Subject: Welding robot for our rented plastics cells

Hello,

We rent out cells that spot-weld plastic car trim by ultrasound. We run them ourselves and pay for every repair. We need a six-axis welding robot arm on a pedestal, with its ultrasonic welding head, 1,500 a year. We are aiming at €25,000 a station, without the control cabinet.

The arm carries 25 kg, with its centre of mass up to 100 mm beyond the tool flange and 50 mm off the flange's axis. It reaches 1,730 mm from the swivel axis to the wrist centre. Nests stand all round it, so it must swivel through a full turn, at 180°/s or more. Each weld must land within 1 mm. The head works at 28 kHz and 900 W, presses with at least 150 N and has a stroke of at least 40 mm. The nests are narrow, so no hose or cable may hang beside the forearm.

The pedestal's feet get 520 x 520 mm on our steel floor frame, and the arm's foot should stand 450 to 560 mm above it. Our existing tools need a flange with a 62 mm spigot, eight M4 on a 56 mm circle and one 4 mm pin. The cabinet gives 200 V three-phase through one size 10B rectangular connector; plan for 2 kW on average. Shop air is 6 bar, on 3/8 inch pipe thread. Halls are dusty and get wiped down wet: IP54.

Downtime is what costs us. Our crane lifts 300 kg, and an arm with its head must come off its pedestal on it. A replacement should go back on without teaching the welds again. If a stretched, loaded arm runs into its swivel stop at full speed, only a cheap part may need changing. The arm must know its position after a weekend switched off, and after a battery change.

Please tell us where any of this doesn't work out.

Regards,
Head of Cell Operations

The designer's answer:

**1. What the stretched arm asks of each joint**

The reach fixes the skeleton: 150 mm from swivel to shoulder, 760 mm to the elbow, then 795 mm forward and 200 mm up to the wrist. 150 + 760 + √(795² + 200²) = 1,730 mm. I estimate 34 kg for the lower arm, 26 kg for the elbow, 17 kg for the fork and 4 kg for the wrist.

| Axis | Worst holding torque | Available |
|---|---|---|
| Shoulder | 438 payload + 626 links = about 1,060 N m | 11.5 x 121 x 0.85 = 1,180 N m |
| Elbow | 252 + 148 = 400 N m | 412 N m, reducer |
| Roll | 25 x 9.81 x 0.206 + wrist and fork = about 60 N m | 1.27 x 81 x 0.8 = 82 N m |
| Bend | 53 N m | 44 rated, 60 mean, 96 peak |
| Flange | 25 x 9.81 x 0.05 = 12 N m | 32 N m |

The swivel carries no weight torque, but its bearings see about 1,220 N m of tilt. The reducer's own bearings take 3,430 N m, so no slewing ring is needed.

**2. No balancer at the shoulder**

A spring balancer would let the elbow's 412 N m reducer serve the shoulder too, but the spring would have to carry some 650 N m and would be one more wear part for the operator. A 1.8 kW motor on a ratio 121 cycloidal reducer does it alone. Swivel and shoulder share this drive, which serves the price and the spares shelf. At 4,500 rpm it gives 223°/s; we rate the shoulder at 210 and the swivel at 180.

**3. Iron below the shoulder, aluminium above**

The shoulder has 120 N m to spare, which 16 kg more at the elbow would use up. So lower arm, elbow casing, fork and wrist are A356 castings. Base and turning head stay near the swivel axis, and cheaper grey iron serves there. Light outer links also help the 2 kW average and the crane limit.

**4. Tool lines through the forearm**

Lines clipped outside the forearm would catch in the nests. Wrist motors at the rear with concentric shafts would fill the middle. So the roll reducer is hollow, its motor lies crosswise behind it on a 20:60 bevel pair, and a 50 mm bore runs through roll shaft and flange. A guide tube that turns with the roll shaft keeps the lines off the fast input shaft.

The bend and flange motors lie crosswise in the fork, one belt in each limb. Bend uses a 20:20 belt and a ratio 80 strain wave unit. The flange uses belt 15:54, bevels 15:22 and spur gears 13:79, 32.1 in all. Roll, bend and flange share one 400 W motor size; roll's has sealed plugs because it stands in the open.

The flange turns ±455°, which would wring the lines. A rotary union with slip rings in the flange bore takes this up, so only roll twists them: 200° over 1.13 m.

**5. Play at the horn's tip**

With the slide out, the tip is 392 mm from the flange axis, so gear play shows there. The spur pinion runs in an eccentric sleeve that two screws turn from outside until the mesh is just free. Shims set the bevels.

**6. A full turn that ends in a cheap tube**

A fixed stop would cost about 15° of swivel, the width of the dog and its mate. Instead, the dog pushes a slider along a T-slot, 32 mm to either side, and then into an aluminium tube, 20 x 2 x 72 mm. The tube folds at about 25 kN over 48 mm: 1,200 J. At the shoulder's 210°/s the stretched arm would bring some 1,150 to 1,250 J, depending on how far out its load sits; at 180°/s it brings some 850 to 920 J. So the cabinet must limit the swivel's motor to 180 / 6 x 121 = 3,630 rpm. The motor alone presses with 2,900 / 0.211 = 14 kN and leaves it whole. A spent tube is changed together with its lid. Shoulder and elbow end on polyurethane buffers.

**7. The pedestal**

Four 100 x 100 x 4 mm legs, eight rails and a 20 mm top are welded to 460 mm square and 505 mm high. A single column would leave no shelf for the ultrasonic generator, which rests on the lower rails. A round and a diamond pin place the arm's foot.

**8. The welding head**

A bought slide with two 16 mm cylinders gives 2 x 201 mm² x 0.6 MPa = 241 N, about 200 N after friction, over 50 mm. The head leaves its adapter as one unit, by four screws and two dowels.

**9. Cables, sealing and position**

The main harness rolls in a loop round the swivel reducer, climbs the lower arm under a guard and parts in the elbow's side box. The wrist harness is separate and plugs in there. Foam shuts the connector room; glands and a grommet shut the side box. The swivel's ring room holds only sheathed harness, behind a labyrinth, and drains.

A battery in the base keeps the encoders' turn counts. A spare lead takes the new pack before the old one is unplugged. Every axis has a zero reference: a pin, gauge holes, a mark or a key notch.

**Making, at 1,500 a year**

- Base, turning head, lower arm, elbow casing, fork, wrist body and covers: sand cast and milled. Cores give the closed hollows that a die can't, and patterns cost less than dies.
- Lids, guard, brackets and plates: laser-cut sheet, bent where needed.
- Shafts, flange, sleeve and rings: turned, fits ground where gears or bearings need it.
- Ring gear and pinion: hobbed, the pinion case-hardened, seats ground true to the teeth.
- Pulleys: turned aluminium, grooves milled.
- Pedestal: sawn tube and cut plate, welded, then reamed for the pins.
- Bought: motors, reducers, bevels, bearings, seals, belts, union, slide, converter, generator.

**Assembly**

1. Weld and paint the pedestal; press in the pins.
2. Fit both large reducers and the harness loops to the turning head, join the base, and bolt to the pedestal.
3. Add the swivel and shoulder motors, then the lower arm.
4. Build the elbow with its drive; screw it on through the hard pressure plate.
5. Build the wrist and set its mesh.
6. Screw the roll shaft to the fork and hang the wrist in it; add wrist motors and belts.
7. Enter the roll shaft in the elbow, then roll reducer, bevels and motor.
8. Plug, grease, close; add dress pack and head.

Belts and wrist motors are reached under the fork's side covers.

**Check against the brief**

- Payload: swivel, shoulder, roll and flange met. Elbow to be tested: 3% in hand, on estimated link masses. Bend is over its 44 N m rating and within its 60 N m mean, so moving the full load there all day is not covered; life to be tested. At the rated input speed that leaves (44 / 53)³ = 57% of the rated life; if that is too short, a unit rated for 53 N m must go in, with a larger fork tip and wrist body round it, and the elbow has just 12 N m for all their extra weight.
- Reach: met, 1,730 mm.
- Full turn, 180°/s: drive and stop give ±180° at 180°/s. Whether the dress conduit's 1.13 m loop from base to turning head follows to both ends is to be tested.
- Welds within 1 mm: to be tested. I expect 4 to 6 arcmin of flange play, 0.5 to 0.7 mm at the tip. Whether the other five axes' play and the arm's bending under 200 N fit into the 0.3 mm left must be worked out first.
- Head: met, 28 kHz, 900 W, about 200 N, 50 mm.
- No lines beside the forearm: met. They bend tightly at the wrist, to about 34 mm radius; life to be tested. A coupler on the elbow lets that length be changed alone.
- Pedestal: met, 460 mm square, 505 mm high.
- Flange, connector, 200 V and air: met for the arm, with a 62 mm spigot, eight M4 on 56 mm, a 4 mm pin, one size 10B housing and Rc 3/8. The ultrasonic generator needs its own 230 V lead from the cell. Can your cells supply that?
- 2 kW average: to be tested.
- IP54: to be tested for the arm. Missed by the ultrasonic generator, whose mains and control plugs are not sealed. Wet wiping makes that a shock hazard, so it must go into an IP54 housing with split cable glands, which let the head's plug out when an arm is exchanged; cooling and room on the rails are to be worked out. The model below doesn't have this housing yet; the housing, the swivel stop and the links' tolerances hold up its release.
- 300 kg: about 270 kg with the head, by estimate; to be weighed.
- Exchange without teaching: pins and zero references are there, but don't suffice. The lower arm's 760 mm is held to ±0.8 mm (ISO 2768-m), so two arms can differ by 1.6 mm. The links need closer axis distances, or the cabinet each arm's measured ones; then to be tested.
- Swivel crash: to be tested. The lower arm's pocket edges may see about 130 MPa. With the bend axis upright, the tube's 25 kN slows the arm at some 28 rad/s², which puts 25 x 28 x 1.93 x 0.2 = 270 N m on the bend reducer, over its 96 N m peak. Its amplifier must let it give way there, with the brake kept open, as that alone holds 1.27 x 80 = 102 N m, or a stronger unit must go in. At 210°/s, with the load 100 mm beyond the flange, the arm's 1,250 J would overrun the tube's 1,200 J, with the motor's rotor still to stop as well. The swivel therefore keeps to 180°/s: 1,250 x (180 / 210)² = 920 J. The tube may still fall short: if the 280 J left don't cover the rotor and the motor's push until cut-off, the tube must be longer, the base wider to hold it, and the dog must reach further out, or the slider slips past its end.
- Position memory: met, by battery and spare lead: 4 Ah at 1 mA for each of six encoders last some 670 hours.
- €25,000: not costed; quotes for bought parts and castings must settle it before release. Served by shared drives, no balancer, iron below the shoulder, and sand castings.

design.py (build123d, millimetres) builds the pieces and their assembly, and ends with product, the parts list, where each made piece names the folder of its shop programs. Its other words: bodies: what moves as one, the first standing still; joins: how the copies of a body hold; joints: a tree, each at 0 in the pose drawn; stops: copies that meet at the end of a range; couples: gears, screws, belts and cables; followers: pushed along until they touch; order: each copy with the way it comes from, and how far; show: about six seconds of the product at work; stands: false if it is held, hung or bolted down; mounted: what a wall, door or bench holds; pushed: stays until it is moved on; yearly: how many are made in a year; spec: the ratings, loads, sizes and flows of such a product; drives: what moves each axis; tools: tool points with their payload; harnesses: wires and cables with their ends, holds and runs, cut to length; tolerances: datums, sizes and fits that matter, by piece. Part 1 of 6:

FILE: design.py
"""Six-axis hollow-wrist arm, 25 kg and 1,730 mm, on a welded pedestal, with an ultrasonic welding head.

Each link is drawn in its own frame at the arm's zero pose: x forward, y to the arm's left, z up.
A place across an axis is (y, z) for X, (x, z) for Y and (x, y) for Z; a third number in an outline is that corner's radius.
"""

import math
from collections import namedtuple
from functools import cache

from build123d import *


# What is machined. way: the side from which the tool comes; top and floor: levels along that axis.
Pad = namedtuple("Pad", "way top floor u0 u1 v0 v1")
Bore = namedtuple("Bore", "way top floor d at cored lead", defaults=((0, 0), 0, 0))
Holes = namedtuple("Holes", "way top spots d depth kind pitch", defaults=("drill", 0))  # drill, sink, ream, tap, tap through
Slot = namedtuple("Slot", "way top floor d start end")  # one end mill wide, from an open end
Pocket = namedtuple("Pocket", "way top floor u0 u1 v0 v1 r")
Sheet = namedtuple("Sheet", "t outline holes windows fold", defaults=((), (), 0))  # a disc's outline is its diameter; a fold runs along x at y = 0, the outside corner
Shaft = namedtuple("Shaft", "axis start outside inside", defaults=((),))  # steps: (diameter, level at which it ends)

PITCH = {3: 0.5, 4: 0.7, 5: 0.8, 6: 1, 8: 1.25, 10: 1.5, 12: 1.75, 14: 1, 16: 2, 20: 1}
CAP_HEAD = {3: (5.5, 2.5), 4: (7, 3), 5: (8.5, 4), 6: (10, 5), 8: (13, 6), 10: (16, 8), 12: (18, 10), 16: (24, 14)}  # ISO 4762: head, key
CLEAR = {3: 3.4, 4: 4.5, 5: 5.5, 6: 6.6, 8: 9, 10: 11, 16: 18}
CONE_TIP = 1  # ISO 4027: the flat on the point
STOCK = 3  # machining stock on castings
DRAFT = 1.2
LEAD = 0.5  # lead-in chamfer
PLAY = 0.04  # a spigot is this much under its bore
SNUG = 0.012  # a small pressed bearing ring is this much over its seat
ROLL_TIGHT, FORK_TIGHT = 0.08, 0.04  # the two large outer rings stay tight in warm aluminium; their bearings have C4 play for it
THINNING = 0.02  # a gear's teeth are so many modules under their nominal thickness
ZERO_KEY = 4  # R, B and T each have a notch this wide on both links: the axis stands at zero when one key lies in both


def pitch_of(holes):
    return holes.pitch or PITCH[holes.d]


def ring_of(pcd, count, first=0, centre=(0, 0)):
    return [polar(pcd / 2, first + 360 * k / count, centre) for k in range(count)]


def polar(r, angle, centre=(0, 0)):
    return centre[0] + r * math.cos(math.radians(angle)), centre[1] + r * math.sin(math.radians(angle))


def swung(corners, angle, centre=(0, 0)):
    """The outline turned anticlockwise about its origin, which then lies at centre."""
    return [(*polar(v, angle + 90, polar(u, angle, centre)), *radius) for u, v, *radius in corners]


def oblong(u0, u1, v0, v1, r=0):
    return [(u0, v0, r), (u1, v0, r), (u1, v1, r), (u0, v1, r)]


def four(u0, u1, v0, v1):
    return [corner[:2] for corner in oblong(u0, u1, v0, v1)]


def square(side, r=0):
    return oblong(-side / 2, side / 2, -side / 2, side / 2, r)


# ---------------------------------------------------------------- axes
SHOULDER_X, SHOULDER_Z, LOWER_ARM, ELBOW_RISE, UPPER_ARM, FLANGE_X = 150, 505, 760, 200, 795, 100
SHOULDER, ELBOW_AXIS, ROLL_AXIS, BEND_AXIS = (SHOULDER_X, SHOULDER_Z), (0, LOWER_ARM), (0, ELBOW_RISE), (UPPER_ARM, 0)
POSE = dict(S=-22.5, L=32.5, U=-17.5, R=72, B=-104, T=-143)
TRAVEL = dict(S=(-180, 180), L=(-105, 155), U=(-86, 160), R=(-200, 200), B=(-150, 150), T=(-455, 455))
SPEED = dict(S=180, L=210, U=265, R=420, B=420, T=885)
# L and U each carry two buffers, which land face on against cast lugs at these angles
STOPS, BUFFER_D, BUFFER_H = dict(L=(-106, 157), U=(-87, 162)), 30, 15

# ---------------------------------------------------------------- pedestal
STAND_H, STAND_W, STAND_TOP, TUBE, TUBE_WALL, TUBE_R = 505, 460, 20, 100, 4, 6
LEG_AT, LEG_LENGTH, RAIL_LENGTH = (STAND_W - TUBE) / 2, STAND_H - STAND_TOP, STAND_W - 2 * TUBE
ANCHORS = [corner[:2] for corner in square(335)]
FOOT_PINS = [(130, -170), (-130, -170)]
# A round pin places the foot, and a diamond pin, which leaves 0.12 either way for the holes' pitch, clocks it
PIN_D, PIN_TIGHT, PIN_SHANK, PIN_HEAD, ROUND_PIN, DIAMOND_PIN, DIAMOND_LAND = 12, 0.03, 14, 16, 11.98, 11.95, 2.5
STAND_PLATE = Sheet(STAND_TOP, square(STAND_W, TUBE_R), [([(0, 0)], 150)])  # the hole lets a key reach the S reducer's screws and drain
STAND_PLATE_WORK = [Holes("+Z", STAND_TOP, ANCHORS, 16, STAND_TOP, "tap through"), Holes("+Z", STAND_TOP, FOOT_PINS, PIN_D, PIN_SHANK, "ream")]
GENERATOR = (-286, 170, 5, 115, 112)  # x0, x1, y0, y1, height

# ---------------------------------------------------------------- main drives; levels count from the motor's flange along its shaft
Drive = namedtuple("Drive", "stator wall inlet seat back face flange pilot hub case_pcd case_m out_pcds out_m pinion spur")
LARGE = Drive(110, 15, 17, 55, 81, 97, 221, 182, 160, 202, 10, (122, 88), 10, 20, 49)  # S and L
MEDIUM = Drive(72, 12, 14, 39, 61, 79, 159, 130, 112, 145, 6, (94, 66), 8, 16, 33)  # U
MOTOR_SIDE, MOTOR_CORNERS, MOTOR_PILOT, MOTOR_PCD, MOTOR_FLANGE, MOTOR_SHAFT, MOTOR_SHAFT_END = 130, 165, 110, 145, 12, 24, 35
BRAKE_LENGTH, ENCODER_LENGTH, ENCODER_SIDE, ENCODER_SCREWS = 50, 43, 80, ring_of(83, 4, 45)
POWER_SOCKET, ENCODER_SOCKET = (84, 0, -58), (48, 0, -29)
SLEEVE_D, MOTOR_SEAL_D, MOTOR_SEAL = 38, 55, (4, 10)
S_MOTOR_Z, L_MOTOR_Y, U_MOTOR_Y = 250, -45, -26
DRAIN = (0, -35)  # grease leaves a large reducer beside its output screws
S_MOTOR_TURN = 107  # so clocked that a straight driver passes the shoulder to all four screws


def output_spots(drive, centre=(0, 0), first=90):
    """Three clusters of five screws between the reducer's spur gears."""
    outer, inner = drive.out_pcds
    return [polar(pcd / 2, first + 120 * k + a, centre) for k in range(3) for pcd, a in ((outer, -20), (outer, 0), (outer, 20), (inner, -12), (inner, 12))]


def drive_seats(drive, axis, level, at):
    """Seats for motor, shaft seal and reducer case in a housing whose motor face lies at level and looks along +axis."""
    up, down, seat = "+" + axis, "-" + axis, level - drive.seat
    return dict(
        motor_face=Bore(up, level + STOCK, level, MOTOR_CORNERS + 4, at, 40),
        motor_pilot=Bore(up, level, level - MOTOR_SEAL[0], MOTOR_PILOT, at, 40, LEAD),
        seal=Bore(up, level - MOTOR_SEAL[0], level - MOTOR_SEAL[1], MOTOR_SEAL_D, at, 40, LEAD),
        shaft=Bore(up, level - MOTOR_SEAL[1], level - drive.wall - STOCK - 1, 46, at, 40),
        motor_screws=Holes(up, level, ring_of(MOTOR_PCD, 4, 45, at), 8, 15, "tap through" if drive is LARGE else "tap"),
        case_face=Bore(down, seat - 5, seat, drive.flange + 4, at, drive.pilot - 2 * STOCK),
        case_pilot=Bore(down, seat, level - drive.wall, drive.pilot, at, drive.pilot - 2 * STOCK, LEAD),
        case_screws=Holes(down, seat, ring_of(drive.case_pcd, 16, 11.25, at), drive.case_m, 2 * drive.case_m + 3, "tap"))


# ---------------------------------------------------------------- base
FOOT_SIDE, FOOT_H, DATUM_AT, DATUM_W = 375, 25, 200, 60
ARCH_HALF, ARCH_H, ARCH_Y = 105, 6, 150  # each side of the sole is relieved between its two feet
DRUM_R, DRUM_H, DRUM_WALL, DRUM_FLOOR = 197, 172, 13, 18  # the rim stands in a rebate under the skirt, as a labyrinth
COLUMN_R, COLUMN_ROOM_R, COLUMN_CEILING = 90, 78, 128
S_FACE_Z = S_MOTOR_Z - LARGE.face
BOX_END, BOX_HALF, BOX_Z, BOX_WALL = -316, 146, (5, 140), 13
STOP_BOX, STOP_BOX_TOP = (BOX_END, -258, -60, 125), 198
# The S stop. The dog under the skirt pushes a slider along a T-slot, so that S has its full turn, and then into an aluminium tube.
# The motor alone presses with 14 kN and leaves it whole. A folded tube is changed with its lid
STOP_X, STOP_FLOOR, STOP_NECK, STOP_FOOT, STOP_PLAY = -211, 118, 28, (38, 8), 0.4  # the foot: width, height
SLIDER_LENGTH, SLIDER_TOP, SLIDER_TRAVEL, NOSE_D, NOSE_TOP = 48, 148, 32, 20, 164
CRUSH_D, CRUSH_WALL, CRUSH_LENGTH = 20, 2, 72
BAY_Y = (66, SLIDER_LENGTH / 2 + SLIDER_TRAVEL + CRUSH_LENGTH)  # at each end the slot has its full width, and there the slider goes in
STOP_BED = (-242, 107)  # the connector room's ceiling comes down under the slot: from x, to z
DOG_X, DOG_HALF, DOG_Z, DOG_ROOT = (201, 227), 18, 150, 3
BAY_SCREWS = [(u, BAY_Y[1] + 8) for u in (-14, 14)]
BAY_LID = Sheet(1, oblong(-22, 22, BAY_Y[0] - 6, BAY_Y[1] + 14, 3), [(BAY_SCREWS, CLEAR[4])])
S_ZERO, ZERO_PIN = (-166, 138), 6  # S stands at zero when a pin drops through the skirt into the base
WINDOW, SEAL_X, SEAL_T = (-65, 65, 30, 92), -DRUM_R - 2, 10  # between connector room and ring room, and the foam that shuts it
SEAL_HOLES = {"Arm": ((12, 46), 17), "Base drives": ((-14, 64), 12)}
HARNESS_SEAL = Sheet(SEAL_T, oblong(WINDOW[0] - 8, WINDOW[1] + 8, WINDOW[2] - 6, WINDOW[3] + 8, 12), [([at], d) for at, d in SEAL_HOLES.values()])  # a knife slit leads to each hole
PANEL_SCREWS = [(y, z) for y in (-139, 0, 139) for z in (12, 133)]
BASE_CLIPS, EARTH_AT = [polar(149, 157), polar(152, 199)], (-139, 80)  # a driver reaches both clamps through the head's harness slot
BASE_WORK = dict(
    sole=Pad("-Z", -STOCK, 0, -DATUM_AT - 2, DATUM_AT + 2, -DATUM_AT - 2, DATUM_AT + 2),
    ceiling=Bore("-Z", COLUMN_CEILING - 2, COLUMN_CEILING, 141, cored=56),
    register=Bore("+Z", S_FACE_Z + 4, S_FACE_Z, LARGE.hub, lead=LEAD),
    output_screws=Holes("+Z", S_FACE_Z, output_spots(LARGE), CLEAR[10], S_FACE_Z - COLUMN_CEILING),
    drain=Holes("+Z", S_FACE_Z, [DRAIN], 8, S_FACE_Z - COLUMN_CEILING, "tap through"),
    anchor_faces=Holes("+Z", FOOT_H + 2, ANCHORS, 32, 2, "sink"),
    anchors=Holes("-Z", 0, ANCHORS, CLEAR[16], FOOT_H + 3),
    pins=Holes("-Z", 0, FOOT_PINS, PIN_D, FOOT_H + 3, "ream"),
    stop_slot=Pocket("+Z", BOX_Z[1] + 2, STOP_FLOOR, STOP_X - STOP_NECK / 2, STOP_X + STOP_NECK / 2, -BAY_Y[0] - 10, BAY_Y[0] + 10, 7),
    **{name: Pocket("+Z", BOX_Z[1], STOP_FLOOR, STOP_X - STOP_FOOT[0] / 2, STOP_X + STOP_FOOT[0] / 2, *sorted(side * y for y in BAY_Y), 7) for name, side in (("right_bay", -1), ("left_bay", 1))},
    bay_screws=Holes("+Z", BOX_Z[1], [at for turn in (180, 0) for at in swung(BAY_SCREWS, turn, (STOP_X, 0))], 4, 8, "tap"),
    zero_pin=Holes("+Z", BOX_Z[1], [S_ZERO], ZERO_PIN, 10, "ream"),
    lid_face=Pad("+Z", STOP_BOX_TOP + STOCK, STOP_BOX_TOP, STOP_BOX[0] - 5, STOP_BOX[1] + 2, STOP_BOX[2] - 2, STOP_BOX[3] + 2),
    lid_screws=Holes("+Z", STOP_BOX_TOP, four(-304, -268, -50, 117), 5, 10, "tap"),
    clip_screw=Holes("-Z", 0, BASE_CLIPS, 5, DRUM_FLOOR, "tap through"),
    panel_face=Pad("-X", BOX_END - STOCK, BOX_END, -BOX_HALF - 2, BOX_HALF + 2, 0, STOP_BOX_TOP + 4),
    panel_screws=Holes("-X", BOX_END, PANEL_SCREWS, 5, 11, "tap"),
    earth_screw=Holes("-X", BOX_END, [EARTH_AT], 5, 11, "tap"),
    bracket_screws=Holes("-X", BOX_END, [(-25, 168), (25, 168)], 6, 11, "tap"))
MAIN_SOCKET, USER_SOCKET, AIR_INLET, LOCK_NUT_H = (88, 70), (15, 52), (17, 104), 5
SOCKET_HOLES = four(-16, 16, -41.5, 41.5)  # size 10B housing
SOCKET_SCREWS = [(MAIN_SOCKET[0] + u, MAIN_SOCKET[1] + v) for u, v in SOCKET_HOLES]
BOARD_AT, BOARD_SIZE, BOARD_HOLES, STANDOFF_H = (-72, 97), (100, 50), four(-45, 45, -20, 20), 12
BOARD_T, PLUG_END, LATCH_PINS = 1.6, 112, [(-20, 18), (20, 18)]
ENCODER_PORTS = {axis: f"J{k + 2}" for k, axis in enumerate(TRAVEL)}
BOARD_SCREWS = [(BOARD_AT[0] + u, BOARD_AT[1] + v) for u, v in BOARD_HOLES]
BATTERY_AT, BATTERY_LID_SCREWS = (-75, 43), four(-124, -26, 26, 60)
PANEL = Sheet(4, oblong(-BOX_HALF, BOX_HALF, *BOX_Z, 4), [(PANEL_SCREWS + [EARTH_AT], CLEAR[5]), (BOARD_SCREWS, CLEAR[3])],
              [oblong(MAIN_SOCKET[0] - 17.5, MAIN_SOCKET[0] + 17.5, MAIN_SOCKET[1] - 33, MAIN_SOCKET[1] + 33, 2), oblong(-116, -34, 24, 62, 3)])
PANEL_WORK = [Holes("+Z", PANEL.t, SOCKET_SCREWS + BATTERY_LID_SCREWS, 4, PANEL.t, "tap through"), Holes("+Z", PANEL.t, [USER_SOCKET], 20, PANEL.t, "tap through"),
              Holes("+Z", PANEL.t, [AIR_INLET], 14, PANEL.t, "tap through")]
BATTERY_SCREWS = [(BATTERY_AT[0] + u, BATTERY_AT[1]) for u in (-33, 33)]
BATTERY_SOCKETS = {"J9": (31, 9.5, 7), "J8": (-31, 9.5, 7)}  # on the pack: its own socket, and a blind one in which the spare lead is parked
BATTERY_LID = Sheet(2, oblong(-131, -19, 19, 67, 4), [(BATTERY_LID_SCREWS, CLEAR[4]), (BATTERY_SCREWS, CLEAR[3])])
STOP_LID = Sheet(2, oblong(STOP_BOX[2] - 2, STOP_BOX[3] + 2, -64, 10, 3), [([(y, BOX_END - 4 - x) for x, y in BASE_WORK["lid_screws"].spots], CLEAR[5])], fold=-90)
BASE_HOLDERS, HOLDER_BRACKET_Z = [(-354, 64), (-354, -64)], 189
HOLDER_BRACKET = Sheet(3, [(-85, -62, 4), (100, -62, 4), (100, 32, 4), (-85, 32, 4)],
                       [([(y, x - BOX_END) for x, y in BASE_HOLDERS], CLEAR[6]), ([(y, HOLDER_BRACKET_Z - z) for y, z in BASE_WORK["bracket_screws"].spots], CLEAR[6])], fold=90)

# ---------------------------------------------------------------- turning head
SKIRT_R, SKIRT_Z, STEP_R, DECK_Z, TUB_TOP = 229, (168, 187), 192, 222, 290
RIM_LUG = swung(oblong(SKIRT_R - 8, SKIRT_R + 6, -13, 13, 2), 165)
TROUGH_Y, TROUGH_UNDER = -252, 212
TUB = [(135, 132, 25), (190, 55, 150), (190, -55, 150), (140, -125, 30), (125, TROUGH_Y - STOCK, 14), (-123, TROUGH_Y - STOCK, 14), (-200, -120, 150), (-238, -5, 215), (-196, 132, 32)]
TUB_ROOM = [(128, 120, 18), (176, 51, 140), (176, -40, 10), (112, -40, 10), (112, -240, 8), (-118, -240, 8), (-188, -115, 140), (-224, -5, 200), (-186, 120, 22)]
LOOP_ROOM = (116, 180, 210)  # inner and outer radius, ceiling
CHEEK_R, CHEEK_Y = 128, (-105, -50)
CHEEK_FOOT, HOOD_FOOT_X = (-80, 210), 189
HOOD_SLOPE = [(-110, 270), (132, 270), (132, 293), (-50, 612), (-50, 640), (-110, 640)]
BLOCK_SIDES, BLOCK_BUFFER, STOP_LUG_Y = (-36, 48), (-128, 172), -141  # the lower arm's stop block, and where the buffers stand on its two sides
L_LUGS = [swung(oblong(x + out * BUFFER_H, x + out * (BUFFER_H + 45), BLOCK_BUFFER[1] - 20, BLOCK_BUFFER[1] + 20, 4), -angle, SHOULDER) for x, out, angle in zip(BLOCK_SIDES, (-1, 1), STOPS["L"])]
LUG_Z, GREASE_Z, GREASE_AT = 662, 639, (SHOULDER_X, -63)
LIFT_FEET = [(-181, 108), (-112, -62), (-82, -176)]
TROUGH_SCREWS = [(-110, 126), (-213, 52), (-220, -10), (-206, -84), (-165, -168), (-120, -245), (-20, -246)]
SIDE_SCREWS = four(-101, 101, 231, 278)
SIDE_HOLDER = (72, 300)
HEAD_CLIPS, RISER_Y, RISER_CLIP, RISER_LEAN = [polar(146, 160), polar(146, 232)], -208, (88, 308), 30
HARNESS_SLOTS = [[(-178, 12, 12), (-146, 12, 12), (-134, -60, 60), (-104, -104, 12), (-128, -124, 12), (-166, -70, 60)], [(-139, -6, 6), (-125, -6, 6), (-122, 40, 60), (-100, 76, 6), (-112, 84, 6), (-136, 44, 70)]]
HEAD_WORK = dict(
    **{"s_" + key: work for key, work in drive_seats(LARGE, "Z", S_MOTOR_Z, (0, 0)).items() if key.startswith(("case", "motor_face"))},
    # The shoulder overhangs the S motor, so its seat is cut from below and its seal sits in a ring.
    s_motor_pilot=Bore("-Z", S_MOTOR_Z - LARGE.wall, S_MOTOR_Z + STOCK + 1, MOTOR_PILOT, cored=MOTOR_PILOT - 2 * STOCK, lead=LEAD),
    s_motor_screws=Holes("-Z", S_MOTOR_Z - LARGE.wall, ring_of(MOTOR_PCD, 4, S_MOTOR_TURN - 135), 8, LARGE.wall + STOCK, "tap through"),
    s_grease=Holes("-Z", S_MOTOR_Z - LARGE.wall, [polar(74, S_MOTOR_TURN + 90)], 8, LARGE.wall + STOCK, "tap through"),
    **{"l_" + key: work for key, work in drive_seats(LARGE, "Y", L_MOTOR_Y, SHOULDER).items()},
    trough_screws=Holes("+Z", TUB_TOP, TROUGH_SCREWS, 5, 11, "tap"),
    lift_screws=Holes("+Z", TUB_TOP, LIFT_FEET, 10, 20, "tap"),
    user_face=Pad("+Y", 138, 135, -4, 129, 226, 291),
    user_holes=Holes("+Y", 135, four(15, 105, 243, 275), 8, 15, "tap through"),
    side_face=Pad("-Y", TROUGH_Y - STOCK, TROUGH_Y, -130, 130, TROUGH_UNDER - 2, TUB_TOP + 2),
    side_screws=Holes("-Y", TROUGH_Y, SIDE_SCREWS, 5, 12, "tap through"),
    l_case_ways=Holes("-Y", L_MOTOR_Y - LARGE.seat, ring_of(LARGE.case_pcd, 16, 11.25, SHOULDER), 8.5, 54),
    skirt_holes=Holes("-Z", SKIRT_Z[0], [polar(212, a) for a in (50, 90)], 8, SKIRT_Z[1] - SKIRT_Z[0], "tap through"),
    zero_pin=Holes("-Z", SKIRT_Z[0], [S_ZERO], ZERO_PIN, SKIRT_Z[1] - SKIRT_Z[0] + 1, "ream"),
    clip_screws=Holes("-Z", LOOP_ROOM[2], HEAD_CLIPS, 5, DECK_Z - LOOP_ROOM[2], "tap through"),
    riser_screw=Holes("-Y", RISER_Y, [RISER_CLIP], 5, 12, "tap through"),
    lug_holes=Holes("+Z", LUG_Z, [(128, -92), (178, -92)], 6, 12, "tap"),
    grease_screw=Holes("+Z", GREASE_Z, [GREASE_AT], 8, 14, "tap"),
    grease_way=Holes("+Z", GREASE_Z, [GREASE_AT], 5.5, 45))
SEAL_RING = Shaft("Z", MOTOR_SEAL[0], [(MOTOR_PILOT + 0.08, LARGE.wall), (MOTOR_PILOT + 6, LARGE.wall + 1.2)], [(MOTOR_SEAL_D, MOTOR_SEAL[1]), (46, LARGE.wall + 1.2)])
TROUGH_LID = Sheet(3, [(-96, 132, 3), (-196, 132, 32), (-238, -5, 215), (-200, -120, 150), (-125, TROUGH_Y, 14), (-5, TROUGH_Y, 3), (-5, -112, 3), (-96, -112, 10)],
                   [(TROUGH_SCREWS, CLEAR[5]), (LIFT_FEET, CLEAR[10])])
SIDE_PLATE = Sheet(3, [(-114, 215, 4), (114, 215, 4), (114, 314, 8), (45, 314, 20), (0, 288, 20), (-114, 288, 4)], [(SIDE_SCREWS, CLEAR[5]), ([SIDE_HOLDER], CLEAR[6])])
LIFT_CORNER, LIFT_FOLD, LIFT_Z = (-152, -70), 25, TUB_TOP + 3 + 10
# The lifting bracket's x is height over its feet, its y runs from the left horn to the right one. It dips where the lower arm runs onto its buffer
LIFT_BRACKET = Sheet(8, [(0, -262, 4), (0, -136), (25, -126, 6), (25, 20, 6), (0, 24), (0, 206, 60), (90, 312, 90), (172, 304, 18), (172, 264, 18), (108, 228, 120),
                         (46, 178, 40), (38, 104, 40), (76, 24, 20), (76, -45, 60), (60, -82, 60), (60, -170, 50), (122, -256, 60), (168, -296, 16), (160, -336, 16), (80, -332, 20)], [([(146, 286), (142, -312)], 20)], fold=LIFT_FOLD)
LEFT_FOOT = Sheet(10, oblong(-204, -132, 62, 140, 8), [(LIFT_FEET[:1], CLEAR[10])])
RIGHT_FOOT = Sheet(10, [(-160, -45, 8), (-160, -90, 8), (-108, -200, 8), (-62, -190, 8), (-96, -115, 20), (-96, -45, 8)], [(LIFT_FEET[1:], CLEAR[10])])

# ---------------------------------------------------------------- lower arm
ARM_ROWS = [(10, 116, -176, -132), (60, 106, -192, -134), (110, 91, -205, -140), (190, 76, -216, -151), (280, 70, -220, -154), (370, 69, -220, -154),
            (460, 69, -218, -154), (540, 69, -208, -148), (620, 70, -188, -131), (690, 72, -167, -114), (750, 74, -152, -109)]  # z, half width, outer and inner face
ARM_WALL, ARM_BEVEL = 10, 20
INNER_WALL, COLLAR_W, COLLAR_Y = 18, 30, -184  # the wall with the two pockets is thicker, and a collar inside frames each
HUB_R, HUB_Y, TOP_HUB_R, TOP_HUB_Y = 127, (-178, -108), 82, (-155, -101)
L_FACE_Y, U_FACE_Y = L_MOTOR_Y - LARGE.face, U_MOTOR_Y - MEDIUM.face
L_HEADS_Y, U_HEADS_Y, L_WASHER = -167, -140, (10.5, 18, 1.6)
# The U output screws bear on a hard plate, which spreads each one's 24 kN to about 110 MPa on the casting; friction then holds 2230 N m against the brake's 1334
U_SEAT_D, U_PLATE_T, U_DRAIN = 112, 4, (0, -25)
U_PLATE = Sheet(U_PLATE_T, U_SEAT_D - 1, [(output_spots(MEDIUM), CLEAR[8]), ([U_DRAIN], 16)])
HUB_LUG, HUB_LUG_Y = swung(oblong(TOP_HUB_R - 6, TOP_HUB_R + 9, -10, 10, 3), 157, ELBOW_AXIS), (-142, -120)
POCKETS = [(300, 76), (462, 62)]  # z, diameter
EDGE_HOLES = four(-58, 58, 290, 400)
GUARD_Z, GUARD_HALF, GUARD_Y = (268, 436), 64, -256
GUARD_SCREWS = four(-57, 57, GUARD_Z[0] + 16, GUARD_Z[1] - 16)
ARM_CLIPS, ARM_CLIP_Y = [(-22, GUARD_Z[0] + 4), (-22, GUARD_Z[1] - 4)], -223
BOSS_BUFFERS = [(4, -87, 616), (-58, -87, 670)]  # the two of U, on the boss and its rib
BUFFER_TAPS = [Holes(way, x, [at], 8, 14, "tap") for way, (x, *at) in zip(("-X", "+X", "+X", "-X"), [*((x, *BLOCK_BUFFER) for x in BLOCK_SIDES), *BOSS_BUFFERS])]
MARK_AT, MARK_HOLES = (-36, 618), [(-12, 0), (12, 0)]
ZERO_MARK = Sheet(2, oblong(-18, 18, -7, 7, 2), [(MARK_HOLES, CLEAR[4])])
ARM_WORK = dict(
    l_register=Bore("+Y", L_FACE_Y + 4, L_FACE_Y, LARGE.hub, lead=LEAD),
    u_register=Bore("+Y", U_FACE_Y + 4, U_FACE_Y, MEDIUM.hub, ELBOW_AXIS, lead=LEAD),
    l_screws=Holes("+Y", L_FACE_Y, output_spots(LARGE), CLEAR[10], L_FACE_Y - L_HEADS_Y + STOCK),
    u_screws=Holes("+Y", U_FACE_Y, output_spots(MEDIUM, ELBOW_AXIS), CLEAR[8], U_FACE_Y - U_HEADS_Y + STOCK),
    user_holes=Holes("+Y", -154, four(-28, 28, 362, 400), 6, 12, "tap"),
    edge_faces=Holes("+Y", -154, EDGE_HOLES, 10, 14, "sink"),
    edge_holes=Holes("+Y", -168, EDGE_HOLES, 6, 8, "tap"),
    mark_holes=Holes("+Y", -70, swung(MARK_HOLES, 0, MARK_AT), 4, 10, "tap"),
    block_holes=Holes("+Y", -112, [(20, 178), (-22, 170)], 6, 12, "tap"),
    l_heads=Bore("-Y", L_HEADS_Y - STOCK, L_HEADS_Y, 144),
    u_heads=Bore("-Y", U_HEADS_Y - STOCK, U_HEADS_Y, U_SEAT_D, ELBOW_AXIS),
    l_drain=Holes("-Y", L_HEADS_Y, [(0, -35)], 8, L_FACE_Y - L_HEADS_Y, "tap through"),
    u_drain=Holes("-Y", U_HEADS_Y, swung([U_DRAIN], 0, ELBOW_AXIS), 8, U_FACE_Y - U_HEADS_Y, "tap through"),
    guard_face=Pad("-Y", GUARD_Y - STOCK, GUARD_Y, -GUARD_HALF - 4, GUARD_HALF + 4, GUARD_Z[0] - 8, GUARD_Z[1] + 8),
    guard_screws=Holes("-Y", GUARD_Y, GUARD_SCREWS, 5, 11, "tap"),
    clip_faces=Holes("-Y", ARM_CLIP_Y - 2, ARM_CLIPS, 20, 2, "sink"),
    clip_screws=Holes("-Y", ARM_CLIP_Y, ARM_CLIPS, 5, 15, "tap through"))
GUARD_HOLDERS = [(20, GUARD_Z[0] + 16), (20, GUARD_Z[1] - 16)]
GUARD = Sheet(3, oblong(-GUARD_HALF, GUARD_HALF, *GUARD_Z, 8), [(GUARD_SCREWS, CLEAR[5]), (GUARD_HOLDERS, CLEAR[6])])

# ---------------------------------------------------------------- elbow casing and roll drive
BARREL = [(100, 94, 94), (-120, 94, 85), (-120, -100, 108), (100, -100, 99)]
BARREL_ROOM = [(88, 87, 86), (-112, 87, 79), (-112, -90, 97), (88, -90, 88)]
BARREL_Y, NECK_Y = (-65, 35), (-58, 33)
NECK = [(58, -88), (296, 132), (296, 190), (136, 190), (136, 92, 45), (20, 92)]
ROLL_R, ROLL_X = 78, (130, 298)
ROLL_BEARING, ROLL_SEAL, ROLL_JOURNAL, ROLL_SEAT = (268, 284), (285, 297), 110, 140
R_FLANGE_X, R_FACE_X, R_PILOT, R_CASE_PCD, R_OUT_PCD, R_HUB = (118, 130), 166, 128, 143, 90, 106
R_CASE_SCREWS = ring_of(R_CASE_PCD, 12, 15)[:5] + ring_of(R_CASE_PCD, 12, 15)[7:]
SIDE_BOX, SIDE_BOX_Y, SIDE_COVER_Y = [(142, 274, 22), (142, 70, 30), (214, 70, 30), (286, 138, 30), (286, 274, 30)], -150, -195
SIDE_BOX_SCREWS, NICHE_WAYS = [(153, 262), (273, 261), (276, 146), (212, 80), (150, 180)], (135, 45, -14, -70, 180)  # each screw lies in a niche that opens this way
SIDE_COVER_WALL, COVER_HOLDER = 4, (195, 150)
ENTRY_ANGLE, ENTRY_CLIP = 40, (162, 134)  # the harness enters the side cover from below and behind
ENTRY_AT, ENTRY_WALL, ENTRY_NOTCH = polar(21.5, ENTRY_ANGLE - 90, ENTRY_CLIP), (-15, -10), 34  # the cover's end wall, along the harness, and its notch for the grommet
PORT_Y, PORT_SOCKET, PORT_AIR, PORT_SCREWS = 36, (186, 82), (148, 60), [(120, 96), (222, 98), (133, 20)]
PORT_PLATE = Sheet(3, [(108, 106, 9), (128, 0, 9), (248, 106, 7)], [(PORT_SCREWS, CLEAR[4])])
PORT_PLATE_WORK = [Holes("+Z", PORT_PLATE.t, [PORT_SOCKET], 20, PORT_PLATE.t, "tap through"), Holes("+Z", PORT_PLATE.t, [PORT_AIR], 14, PORT_PLATE.t, "tap through")]
TOP_PADS, TOP_PAD_Z = (170, 238), 282
U_LUGS = [swung([(x + out * (BUFFER_H + u), z - LOWER_ARM + v, 4) for u, v in shape], -angle) for (x, _, z), out, angle, shape in zip(
    BOSS_BUFFERS, (1, -1), STOPS["U"], (four(0, 62, -19, 19), [(0, -19), (0, 30), (36, 62), (60, 36), (22, -14)]))]
U_LUG_Y = -101
U_GREASE, ROLL_CLIP, BARREL_CLIP = (0, -41), (202, -88), (-15, 5)
# The leads of the R and U motors leave the side box through glands. From inside the box to their plugs they lie in glue-lined shrink tube, which makes a round, tight cable of them
GLAND_X, GLANDS = 140, {"R gland": (-96, 239), "U gland": (-95, 143)}
BARREL_BOSS, BARREL_BOSS_X, FIN_X = (-5, -42), -114, -118
ZERO_LUG_Y, ZERO_SCREWS = -46, [(-48, -111), (-16, -111)]
ZERO_POINTER = Sheet(2, oblong(-5, 5, -27, 6, 1), [([(0, 0)], CLEAR[4])])
ROLL_MARK_AT, ROLL_MARK_Y, ZERO_PAD = (268, 185), 82, 9  # the pad's half width
CASING_WORK = dict(
    **drive_seats(MEDIUM, "Y", U_MOTOR_Y, (0, 0)),
    rear_face=Bore("-X", ROLL_X[0] - STOCK, ROLL_X[0], 2 * ROLL_R + 2, ROLL_AXIS, R_PILOT - 2 * STOCK),
    rear_pilot=Bore("-X", ROLL_X[0], R_FACE_X, R_PILOT, ROLL_AXIS, R_PILOT - 2 * STOCK, LEAD),
    rear_screws=Holes("-X", ROLL_X[0], [(y, z + ELBOW_RISE) for y, z in R_CASE_SCREWS], 5, 12, "tap"),
    gland_faces=Holes("-X", GLAND_X - 2, list(GLANDS.values()), 26, 2, "sink"),
    glands=Holes("-X", GLAND_X, list(GLANDS.values()), 16, 9, "tap through", 1.5),
    barrel_hole=Holes("-X", BARREL_BOSS_X, [BARREL_BOSS], 6, 10, "tap"),
    fin_holes=Holes("-X", FIN_X, [(-55, 45), (-55, 77)], 6, 10, "tap"),
    front_face=Bore("+X", ROLL_X[1] + STOCK, ROLL_X[1], 2 * ROLL_R + 2, ROLL_AXIS, 130),
    front_seat=Bore("+X", ROLL_X[1], ROLL_BEARING[0], ROLL_SEAT - ROLL_TIGHT, ROLL_AXIS, 132, LEAD),
    box_face=Pad("-Y", SIDE_BOX_Y - STOCK, SIDE_BOX_Y, 138, 290, 66, 278),
    box_screws=Holes("-Y", SIDE_BOX_Y, SIDE_BOX_SCREWS + [ENTRY_CLIP], 5, 12, "tap"),
    port_face=Pad("+Y", PORT_Y + 2, PORT_Y, 104, 240, 2, 109),
    port_screws=Holes("+Y", PORT_Y, PORT_SCREWS, 4, 9, "tap"),
    zero_screws=Holes("+Y", ZERO_LUG_Y, ZERO_SCREWS, 4, 10, "tap"),
    mark_face=Pad("+Y", ROLL_MARK_Y + 2, ROLL_MARK_Y, 246, 304, 174, 196),
    zero_notch=Slot("+Y", ROLL_MARK_Y, ROLL_MARK_Y - 3, ZERO_KEY, (ROLL_X[1] + 8, ROLL_MARK_AT[1]), (ROLL_X[1] - 8, ROLL_MARK_AT[1])),
    mark_holes=Holes("+Y", ROLL_MARK_Y, swung(MARK_HOLES, 0, ROLL_MARK_AT), 4, 7.5, "tap"),
    clip_screw=Holes("+Z", 274, [ROLL_CLIP], 5, 7, "tap through"),
    grease_screw=Holes("+Z", 94, [U_GREASE], 8, 14, "tap"),
    grease_way=Holes("+Z", 94, [U_GREASE], 5.5, 31),
    barrel_screw=Holes("+Z", 94, [BARREL_CLIP], 5, 7, "tap through"),
    top_screws=Holes("+Z", TOP_PAD_Z, four(*TOP_PADS, -44, 44), 6, 13, "tap"))
CASE_X, CASE_SIDE, R_APEX_X, R_MOTOR_Y = (46, 110, 118), 122, 78, -64  # rear face, flange's back, joint face
BORE_D, GUIDE_D = 50, 55
R_PINION_SEAL = (35, 45, 5)  # runs on the bevel pinion's hub
GEAR_CASE_WORK = dict(
    joint=Pad("+X", CASE_X[2] + STOCK, CASE_X[2], -80, 80, -80, 80),
    pilot=Bore("+X", CASE_X[2], CASE_X[2] - 5, 112, cored=104, lead=LEAD),
    screws=Holes("+X", CASE_X[2], R_CASE_SCREWS, CLEAR[5], 9),
    seal=Bore("-X", CASE_X[0], CASE_X[0] + 8, 68, cored=58, lead=LEAD),
    motor_face=Pad("-Y", R_MOTOR_Y - STOCK, R_MOTOR_Y, 44, 109, -34, 34),
    motor_pilot=Bore("-Y", R_MOTOR_Y, R_MOTOR_Y + 4, 50, (R_APEX_X, 0), lead=LEAD),
    pinion_seal=Bore("-Y", R_MOTOR_Y + 4, R_MOTOR_Y + 4 + R_PINION_SEAL[2], R_PINION_SEAL[1], (R_APEX_X, 0), lead=LEAD),
    pinion_way=Bore("-Y", R_MOTOR_Y + 4 + R_PINION_SEAL[2], -46, 38, (R_APEX_X, 0)),
    motor_screws=Holes("-Y", R_MOTOR_Y, ring_of(70, 4, 45, (R_APEX_X, 0)), 5, 10, "tap"))
R_GREASE = [Holes(way, level, [(R_APEX_X, 0)], 6, 9.5, "tap through") for way, level in (("+Y", CASE_SIDE / 2), ("-Z", -CASE_SIDE / 2))]  # inlet and drain
R_RING_X, R_HEADS_X = (103, 110), 125
R_BEVEL = (1.5, 20, 60, 7)  # module, teeth, teeth, face
# A shim behind each R bevel brings its cone to the apex. They are picked by the measured seats of case, motor and reducer, for 0.04 to 0.1 of backlash
R_RING_SCREWS, R_PINION_SHIM = ring_of(70, 6), (15, 21, 0.5)  # the pinion's shim lies in its hub, and passes over the key
R_RING_SHIM = Sheet(0.5, 77, [([(0, 0)], 62.4), (R_RING_SCREWS, CLEAR[3])])  # cut from strip of 0.3 to 0.7, in steps of 0.05
FORK_ROOT, WIRE_HOLE = 300, (0, 45)
ROLL_SHAFT = Shaft("X", R_FACE_X - 3, [(70 - PLAY, R_FACE_X), (R_HUB, R_FACE_X + 10), (64, ROLL_BEARING[0]), (ROLL_JOURNAL, FORK_ROOT + 3)], [(GUIDE_D, R_FACE_X + 12), (BORE_D, FORK_ROOT + 3)])
FORK_SCREWS = ring_of(R_OUT_PCD, 8, 22.5)
SHAFT_CLIP = Holes("-Z", -32, [(244, 0)], 5, 7.5, "tap through")
ROLL_SHAFT_WORK = [SHAFT_CLIP, Holes("-X", R_FACE_X, ring_of(R_OUT_PCD, 8), 6, 10, "tap through"), Holes("-X", R_FACE_X, FORK_SCREWS, 11, 10),
                   Holes("+X", FORK_ROOT + 3, FORK_SCREWS, CLEAR[6], 35), Holes("+X", FORK_ROOT + 3, [WIRE_HOLE], 14, 35)]
GUIDE_TUBE = Shaft("X", CASE_X[0] - 2, [(GUIDE_D + 0.06, R_FACE_X + 12)], [(BORE_D, R_FACE_X + 12)])
SIDE_COVER_WORK = [Pad("+Y", SIDE_BOX_Y + 2, SIDE_BOX_Y, 138, 290, 66, 278), Holes("+Y", SIDE_BOX_Y, SIDE_BOX_SCREWS, CLEAR[5], 7),
                   Holes("+Y", SIDE_COVER_Y + SIDE_COVER_WALL, [COVER_HOLDER], CLEAR[6], SIDE_COVER_WALL + 1)]

# ---------------------------------------------------------------- fork and belts
TIP_R, FORK_WALL, COVER_GRIP = 57, 5, 8
FORK_Y, COVER_DEPTH, COVER_WALL, LIMB_IN = (-78, 85), 11, 4, 67  # joint faces of the two covers
FORK_SIDE = [(304, -18, 14), (385, -18, 60), (445, 3, 230), (545, 3, 380), (837, -69, TIP_R - 1), (864, 42, TIP_R - 1), (535, 120, 420), (345, 120, 22), (304, 80, 16)]
FORK_COVER_SCREWS = [(311, 22), (333, 98), (430, 113), (530, 110), (612, 94), (692, 75), (772, 56), (845.5, -12), (790, -50.5), (710, -30), (620, -8), (490, 10.5), (385, -9)]
ROOT_BOSS_D, ROOT_BOSS_END = 116, 320  # the boss holds the root screws' threads, and shuts the motors' room between root and channel
CHANNEL_ROWS = [(ROOT_BOSS_END, 27, -27, 27), (350, 39, -52, 28), (400, 54, -90, 30), (470, 60, -100, 31), (560, 61, -100, 31), (650, 61, -100, 31), (720, 61, -100, 31)]  # x, half width, bottom, top
WINDOW_NOSE = (610, 725)
LIMB_Y = (-65, 66)  # machined inner faces of the two hubs
BELT_PITCH, BELT_W, MOTOR_RISE = 5, 9, 72
B_BELT, T_BELT = (20, 20, 900), (15, 54, 750)  # teeth, teeth, length
B_MOTOR_Y, T_MOTOR_Y, EAR_AT = 65, -58, 44
SMALL_SIDE, SMALL_PILOT, SMALL_PCD, SMALL_SHAFT, SMALL_LENGTHS = 60, 50, 70, 11, (70, 104, 126)  # ends of stator, brake and encoder
SMALL_SOCKETS = [(35.5, 9, -112), (35.5, -9, -112)]
SEALED_SOCKETS = [(-13, -42, -112), (12, -42, -112)]  # the R motor stands in the open, and has round screwed plugs
# A hub on a wrist motor is keyed (DIN 6885, 4 x 4), and a screw in the shaft's end draws it against the shoulder
MOTOR_SEAT, MOTOR_KEYWAY, HUB_WASHER, WASHER_ROOM = (6, 23.3), (4, 7.3), (4.3, 14, 1), 14.5  # hub's two faces; keyway's width and reach from the axis
DRAW = 0.3  # a shaft ends so far short of its hub's face


def pitch_d(teeth):
    return teeth * BELT_PITCH / math.pi


def tip_d(teeth):
    return round(pitch_d(teeth) - 1.14, 2)  # HTD 5M


def motor_x(belt):
    """Where a stock belt length puts its motor."""
    small, large = pitch_d(belt[0]), pitch_d(belt[1])
    free = belt[2] - math.pi * (small + large) / 2
    centres = (free + math.sqrt(free ** 2 - 2 * (large - small) ** 2)) / 4
    return round(UPPER_ARM - math.sqrt(centres ** 2 - MOTOR_RISE ** 2), 1)


B_MOTOR, T_MOTOR = (motor_x(B_BELT), MOTOR_RISE), (motor_x(T_BELT), MOTOR_RISE)
B_EARS, T_EARS = ([(x - EAR_AT, z), (x + EAR_AT, z)] for x, z in (B_MOTOR, T_MOTOR))
B_CASE_D, B_PILOT, B_CASE_PCD, B_OUT_PCD, B_HUB, B_FACE_Y, B_HEADS_Y = 86, 68, 78, 42, 63, 36, 43
LIMB_OUT = LIMB_IN + FORK_WALL
LINE_X, LINE_PAD_Z = 630, 104
LINE_SCREWS = [(LINE_X, -62), (LINE_X, 62)]
R_ZERO_Z, B_ZERO_Z, B_ZERO_HALF = ROLL_MARK_AT[1] - ELBOW_RISE, 62, 7
FORK_WORK = dict(
    left_face=Pad("+Y", FORK_Y[1] + STOCK, FORK_Y[1], 298, 856, -62, 124),
    left_screws=Holes("+Y", FORK_Y[1], FORK_COVER_SCREWS, 4, 9.5, "tap"),
    left_ears=Holes("+Y", B_MOTOR_Y + 2, B_EARS, 20, 2, "sink"),
    left_ear_screws=Holes("+Y", B_MOTOR_Y, B_EARS, 5, 13, "tap through"),
    left_seat=Bore("+Y", FORK_Y[1], LIMB_OUT, 89, BEND_AXIS, 58),
    left_bore=Bore("+Y", LIMB_OUT, LIMB_Y[1] - STOCK, B_PILOT, BEND_AXIS, 58, LEAD),
    unit_screws=Holes("+Y", LIMB_OUT, ring_of(B_CASE_PCD, 12, 15, BEND_AXIS), CLEAR[4], 9),
    right_face=Pad("-Y", FORK_Y[0] - STOCK, FORK_Y[0], 298, 856, -62, 124),
    right_screws=Holes("-Y", FORK_Y[0], FORK_COVER_SCREWS, 4, 7.5, "tap"),  # blind in the thinner limb
    right_ears=Holes("-Y", T_MOTOR_Y - 2, T_EARS, 20, 2, "sink"),
    right_ear_screws=Holes("-Y", T_MOTOR_Y, T_EARS, 5, 13, "tap through"),
    right_bore=Bore("-Y", -LIMB_OUT, LIMB_Y[0] + STOCK, 65 - FORK_TIGHT, BEND_AXIS, 58, LEAD),
    root_face=Pad("-X", FORK_ROOT - STOCK, FORK_ROOT, -80, 84, -80, 80),
    root_pilot=Bore("-X", FORK_ROOT, FORK_ROOT + 3, ROLL_JOURNAL + PLAY, cored=52, lead=LEAD),
    root_screws=Holes("-X", FORK_ROOT + 3, FORK_SCREWS, 6, 12, "tap"),
    wire_hole=Holes("-X", FORK_ROOT + 3, [WIRE_HOLE], 14, 20),
    roll_notch=Slot("+Y", ROLL_MARK_Y, ROLL_MARK_Y - 3, ZERO_KEY, (FORK_ROOT - 8, R_ZERO_Z), (FORK_ROOT + 4, R_ZERO_Z)),
    bend_notch=Slot("+Z", B_ZERO_Z, B_ZERO_Z - 3, ZERO_KEY, (UPPER_ARM, LIMB_IN - 4), (UPPER_ARM, LIMB_IN + 10)),
    line_faces=Holes("+Z", LINE_PAD_Z + 2, LINE_SCREWS, 20, 2, "sink"),
    line_screws=Holes("+Z", LINE_PAD_Z, LINE_SCREWS, 5, 10, "tap"))
# A flanged bush under each screw clamps the motor plate over its slot, at 70 MPa. A jack screw in the rear ear bears on that bush: it tensions the belt, and the plate can't creep in
EAR_SLOT, EAR_ENDS = (12, 8), (-55, 57)
MOTOR_PLATE = Sheet(5, [(-31, -31, 3), (31, -31, 3), (33, -10, 3), (EAR_ENDS[1], -10, 4), (EAR_ENDS[1], 10, 4), (33, 10, 3), (31, 31, 3), (-31, 31, 3), (-33, 10, 3), (EAR_ENDS[0], 10, 4), (EAR_ENDS[0], -10, 4), (-33, -10, 3)],
                    [([(0, 0)], SMALL_PILOT + 0.2)], [oblong(x - EAR_SLOT[0] / 2, x + EAR_SLOT[0] / 2, -EAR_SLOT[1] / 2, EAR_SLOT[1] / 2, 3.9) for x in (-EAR_AT, EAR_AT)])
MOTOR_PLATE_WORK = [Holes("+Z", MOTOR_PLATE.t, ring_of(SMALL_PCD, 4, 45), 5, MOTOR_PLATE.t, "tap through"), Holes("+X", EAR_ENDS[1], [(0, MOTOR_PLATE.t / 2)], 3, 7.5, "tap through")]
BUSH_D, BUSH_TOP = 7.5, MOTOR_PLATE.t + 4
CLAMP_BUSH = Shaft("Z", 0.6, [(BUSH_D, MOTOR_PLATE.t), (15, BUSH_TOP)])
BUSH_HOLE = Holes("-Z", CLAMP_BUSH.start, [(0, 0)], 5.3, BUSH_TOP + 1)
GROOVE_R, GROOVE_DEPTH, GROOVE_FLARE, GROOVE_TIP_R = 1.65, 2.16, 6, 0.5  # HTD 5M groove
TEETH_AT = (15.5, 25.5)  # pulleys, from their motor's flange
PULLEY_SEAT, PULLEY_HUB, KEY = (14.5, 21.5), 10, (3, 7)  # driven pulleys: hub's two faces, bore; key's width and length

KEY_FLOOR, KEYWAY = PULLEY_HUB / 2 - 1.8, (KEY[0], PULLEY_HUB / 2 + 1.4)
PULLEY_SQUARE, WHEEL_SQUARE, SQUARE_PLAY = 9, 8, 0.08  # the T train's pulley and bevel wheel sit on squares (DIN 79), which centre them under a light torque while retaining compound sets in the play
RIM_D, RIM_BORE, RIM_SEAT, RIM_T, STAKE = 35, 17.2, 17, 1, (18, 0.4)  # a motor pulley's outer flange, and the lip that is staked over it


def groove(teeth):
    """A groove along +x: round root, flared flanks, rounded tips."""
    tip, flare = tip_d(teeth) / 2, math.radians(GROOVE_FLARE)
    apex, land = tip - GROOVE_DEPTH + GROOVE_R - GROOVE_R / math.sin(flare), math.sqrt(tip ** 2 - (0.4 * BELT_PITCH) ** 2)
    half = (land - apex) * math.tan(flare)
    return [(land, 0.46 * BELT_PITCH), (land, half, GROOVE_TIP_R), (apex, 0, GROOVE_R), (land, -half, GROOVE_TIP_R), (land, -0.46 * BELT_PITCH), (tip + 3, 0)]


def keyway(width, reach):
    return oblong(0, reach, -width / 2, width / 2)


def motor_pulley(teeth, staked=True):
    seat_end = TEETH_AT[1] + RIM_T
    proud = round(STAKE[1] * (STAKE[0] ** 2 - WASHER_ROOM ** 2) / (RIM_SEAT ** 2 - WASHER_ROOM ** 2), 2)
    spigot = [(RIM_SEAT, seat_end), (STAKE[0], seat_end + STAKE[1])] if staked else [(RIM_SEAT, seat_end + proud)]
    blank = Shaft("Z", MOTOR_SEAT[0], [(tip_d(teeth) + 5, TEETH_AT[0]), (tip_d(teeth), TEETH_AT[1]), *spigot], [(SMALL_SHAFT, MOTOR_SEAT[1]), (WASHER_ROOM, spigot[-1][1])])
    return teeth, blank, keyway(*MOTOR_KEYWAY)


# Driven pulleys: teeth, blank, what is broached
BEND_PULLEY = (B_BELT[1], Shaft("Z", PULLEY_SEAT[0], [(19, TEETH_AT[0]), (tip_d(B_BELT[1]), TEETH_AT[1])], [(PULLEY_HUB, PULLEY_SEAT[1]), (18, TEETH_AT[1])]), keyway(*KEYWAY))
FLANGE_PULLEY = (T_BELT[1], Shaft("Z", TEETH_AT[0], [(tip_d(T_BELT[1]), TEETH_AT[1])], [(PULLEY_SQUARE - 0.2, PULLEY_SEAT[1]), (18, TEETH_AT[1])]), square(PULLEY_SQUARE))

# ---------------------------------------------------------------- wrist, about the wrist centre
BLOCK_X, BLOCK_D, BLOCK_EARS, HOLDER_END = (44, 72), 128, 114, 91
CHEEKS = {"right": (-63, -25.5, 40), "left": (26, 63, 50)}  # y, y, radius
HOLDER_SCREWS = [corner[:2] for corner in square(96)]
SPUR = (1, 13, 79, 0.3)  # module, teeth, teeth, the pinion's shift
T_BEVEL = (1.5, 15, 22, 6.5)
OFFSET = (-SPUR[0] * (SPUR[1] + SPUR[2]) / 2, 0)
GEAR_FLOOR, RING_TEETH_X, OFFSET_BEARINGS, CROSS_ROLLER_X, RING_PCD = 52, (54, 65), (20, 38.5), (69, 77), 63
WHEEL_BEARING, PINION_BEARING, BEVEL_BEARING, TAIL_BEARING, T_SEAL = (10, 22, 6), (10, 22, 13), (12, 24, 6), (5, 11, 5), (12, 19, 3)
# The spur pinion runs in an eccentric sleeve, which is set from outside once the flange is on. Two opposed screws bear on a tongue of the sleeve and turn it by up to 10 degrees,
# 0.1 either way in the centres, until the mesh is just free at its tightest place; then they lock each other. A cone-point screw in a vee draws the sleeve onto its floor.
# A shim behind each bevel sets that mesh afterwards
SLEEVE_SEAT, ECCENTRIC, WHEEL_SHIM, PINION_SHIM = 26, 0.6, (10, 13, 0.5), (12, 15, 0.2)
TONGUE_X, TONGUE_W, TONGUE_HALF, TONGUE_ARM = 30, 5, 6, 10
LOCK_X, VEE_AHEAD, VEE_DEPTH = 35, 0.6, 2.5
VEE_X, VEE_FLOOR = LOCK_X + VEE_AHEAD, ECCENTRIC + SLEEVE_SEAT / 2 - VEE_DEPTH
MESH_TAPS = [Holes(way, side * 21, [(TONGUE_X, OFFSET[0] - TONGUE_ARM)], 4, 16.5, "tap") for way, side in (("+Z", 1), ("-Z", -1))]
LOCK_TAP = Holes("+Z", 27, [(LOCK_X, OFFSET[0])], 5, 14, "tap through")
STAY_SCREWS = [(-8, 47), (8, 47)]
WHEEL_FACE, CAP_PILOT, CAP_END = 9.5, 32, -73
WHEEL_WAYS, WHEEL_WAY_W = [(11.5, 14, -28), (16.5, 7, -37)], 8  # the bevel wheel goes in through two slots: x, half length, floor
NIP = 0.2  # holder and tool flange stand so far off their mates, so that their screws clamp the cross roller's rings
CAP_SCREWS = [polar(19.5, a) for a in (76, 150, 210, 284)]
WRIST_WORK = dict(
    front=Pad("+X", BLOCK_X[1] + STOCK, BLOCK_X[1], -66, 66, -66, 66),
    bearing=Bore("+X", BLOCK_X[1], CROSS_ROLLER_X[0], 86, cored=76, lead=LEAD),
    gear_room=Bore("+X", CROSS_ROLLER_X[0], GEAR_FLOOR, 82, cored=50),
    seal=Bore("+X", GEAR_FLOOR, GEAR_FLOOR - 6, 60, cored=50, lead=LEAD),
    passage=Bore("+X", GEAR_FLOOR - 6, BLOCK_X[0] - 4, 56, cored=50),
    offset_seat=Bore("+X", BLOCK_X[1], OFFSET_BEARINGS[0], SLEEVE_SEAT, (OFFSET[0], ECCENTRIC), lead=LEAD),
    hub_room=Bore("+X", OFFSET_BEARINGS[0], 12, 19.5, OFFSET),
    **{f"mesh_face_{k + 1}": tap._replace(top=math.copysign(29, tap.top), d=6.5, depth=29 - abs(tap.top), kind="sink") for k, tap in enumerate(MESH_TAPS)},
    **{f"mesh_screw_{k + 1}": tap for k, tap in enumerate(MESH_TAPS)},
    lock_way=LOCK_TAP._replace(top=42, d=6.5, depth=42 - LOCK_TAP.top, kind="sink"),
    lock_screw=LOCK_TAP,
    stay_screws=Holes("-X", BLOCK_X[0], STAY_SCREWS, 4, 7, "tap"),
    zero_notch=Slot("+Y", 63, 53, ZERO_KEY, (0, B_ZERO_Z + 4), (0, B_ZERO_Z - 3)),
    holder_screws=Holes("+X", BLOCK_X[1], HOLDER_SCREWS, 5, 13, "tap"),
    left_face=Pad("+Y", 65, 63, -53, 53, -56, B_ZERO_Z + 2),
    unit_wall=Bore("+Y", 63, B_FACE_Y + 6, B_CASE_D + 2, cored=74),
    unit_floor=Bore("+Y", B_FACE_Y + 6, B_FACE_Y + 2, B_CASE_D + 2),
    unit_seat=Bore("+Y", B_FACE_Y + 2, B_FACE_Y, B_HUB, lead=LEAD),
    unit_screws=Holes("+Y", B_FACE_Y, ring_of(B_OUT_PCD, 8), 6, 10, "tap through"),
    right_face=Pad("-Y", -65, -63, -43, 44, -56, 56),
    cap_pilot=Bore("-Y", -63, -60, CAP_PILOT, lead=LEAD),
    bevel_room=Bore("-Y", -60, -32, 30),
    tail_seat=Bore("-Y", -32, -28, TAIL_BEARING[1] - SNUG),
    tail_relief=Holes("-Y", -28, [(0, 0)], 9, 0.5, "sink"),
    cap_screws=Holes("-Y", -63, CAP_SCREWS, 4, 8, "tap"))
# The T gears' grease goes in behind the bevel wheel, where a key also reaches its screw, and leaves over the ring gear
T_FILLER, T_DRAIN = Holes("-X", -CHEEKS["right"][2] - 1, [OFFSET], 10, 13, "tap"), Holes("+Z", BLOCK_D / 2, [(60, 0)], 6, 8, "tap")
T_GREASE = [T_FILLER, T_FILLER._replace(d=8.5, depth=28, kind="drill"), T_DRAIN, T_DRAIN._replace(d=5, depth=24, kind="drill")]
HOLDER_WORK = dict(
    back=Pad("-X", BLOCK_X[1] - 2, BLOCK_X[1] + NIP, -66, 66, -66, 66),
    bearing=Bore("-X", BLOCK_X[1] + NIP, CROSS_ROLLER_X[1], 86, cored=76, lead=LEAD),
    passage=Bore("-X", CROSS_ROLLER_X[1], 86, 81, cored=76),
    screws=Holes("-X", BLOCK_X[1], HOLDER_SCREWS, CLEAR[5], 21),
    front=Pad("+X", HOLDER_END + 2, HOLDER_END, -66, 66, -66, 66),
    seal=Bore("+X", HOLDER_END, 85.5, 110, cored=76, lead=LEAD),
    relief=Bore("+X", 85.5, 84, 103, cored=76),
    zero_notch=Slot("+X", HOLDER_END, HOLDER_END - 3, ZERO_KEY, (BLOCK_D / 2 + 4, 0), (BLOCK_D / 2 - 4.5, 0)),
    heads=Holes("+X", HOLDER_END, HOLDER_SCREWS, 10, 5.5, "sink"))
RING_GEAR = Shaft("X", 45, [(54, RING_TEETH_X[0]), (SPUR[0] * (SPUR[2] + 2 - 2 * SPUR[3]), RING_TEETH_X[1]), (74.5, CROSS_ROLLER_X[0]), (70, BLOCK_X[1])], [(BORE_D, BLOCK_X[1])])
RING_GEAR_WORK = [Holes("-X", RING_TEETH_X[0], ring_of(RING_PCD, 8), 7.5, 4.5, "sink"), Holes("-X", RING_TEETH_X[0] + 4.5, ring_of(RING_PCD, 8), CLEAR[4], 13.5)]
FLANGE = Shaft("X", BLOCK_X[1] + NIP, [(70, CROSS_ROLLER_X[1]), (75, 85), (100, 95), (62 - PLAY, FLANGE_X)], [(BORE_D, FLANGE_X)])
TOOL_SCREWS, TOOL_PIN = ring_of(56, 8, 22.5), (28, 0)
FLANGE_WORK = [Holes("-X", FLANGE.start, ring_of(RING_PCD, 8), 4, 8, "tap"), Holes("+X", FLANGE_X, TOOL_SCREWS, 4, 8, "tap"), Holes("+X", FLANGE_X, [TOOL_PIN], 4, 6, "ream"),
               Slot("+X", 95, 92.5, ZERO_KEY, (54, 0), (44, 0))]
OFFSET_SHAFT = Shaft("X", WHEEL_FACE + DRAW, [(PINION_BEARING[0], GEAR_FLOOR), (SPUR[0] * (SPUR[1] + 2 + 2 * SPUR[3]), 66)])
INNER_SPACER = Shaft("X", OFFSET_BEARINGS[0] + WHEEL_BEARING[2], [(13.5, OFFSET_BEARINGS[1])], [(10.2, OFFSET_BEARINGS[1])])
SLEEVE_FIT = SLEEVE_SEAT - 0.01
SLEEVE = Shaft("X", OFFSET_BEARINGS[0], [(SLEEVE_SEAT + 2, GEAR_FLOOR)],
               [(WHEEL_BEARING[1] - SNUG, INNER_SPACER.start), (19, INNER_SPACER.start + 0.5), (14, OFFSET_BEARINGS[1] - 0.5), (19, OFFSET_BEARINGS[1]), (PINION_BEARING[1] - SNUG, GEAR_FLOOR)])
TONGUE_SLOTS = [Slot(way, ECCENTRIC + side * SLEEVE_SEAT / 2, ECCENTRIC + side * TONGUE_HALF, TONGUE_W, (TONGUE_X, -18), (TONGUE_X, 1.5 - TONGUE_ARM)) for way, side in (("+Z", 1), ("-Z", -1))]
# The B input's inner bearing is pressed onto a lip and places the shaft. The outer one slides in its seat, and a wave spring on the lip loads both with 100 N
B_BEARINGS, B_LIP, WAVE_SPRING = (63, 72.5), (70, 71), (23.5, 27.5, 0.3)
B_END = B_BEARINGS[1] + 7
B_HOUSING = Shaft("Y", B_BEARINGS[0], [(B_PILOT - PLAY, LIMB_OUT), (88, 75), (36, B_END)], [(28 - SNUG, B_LIP[0]), (23, B_LIP[1]), (28, B_END)])
B_GREASE = Holes("+Y", 75, ring_of(56, 2, 90), 6, 12, "tap through")  # inlet and drain
B_HOUSING_WORK = [Holes("+Y", 75, ring_of(B_CASE_PCD, 12, 15), CLEAR[4], 3), B_GREASE]
WAVE_Y = (54.5, 62)
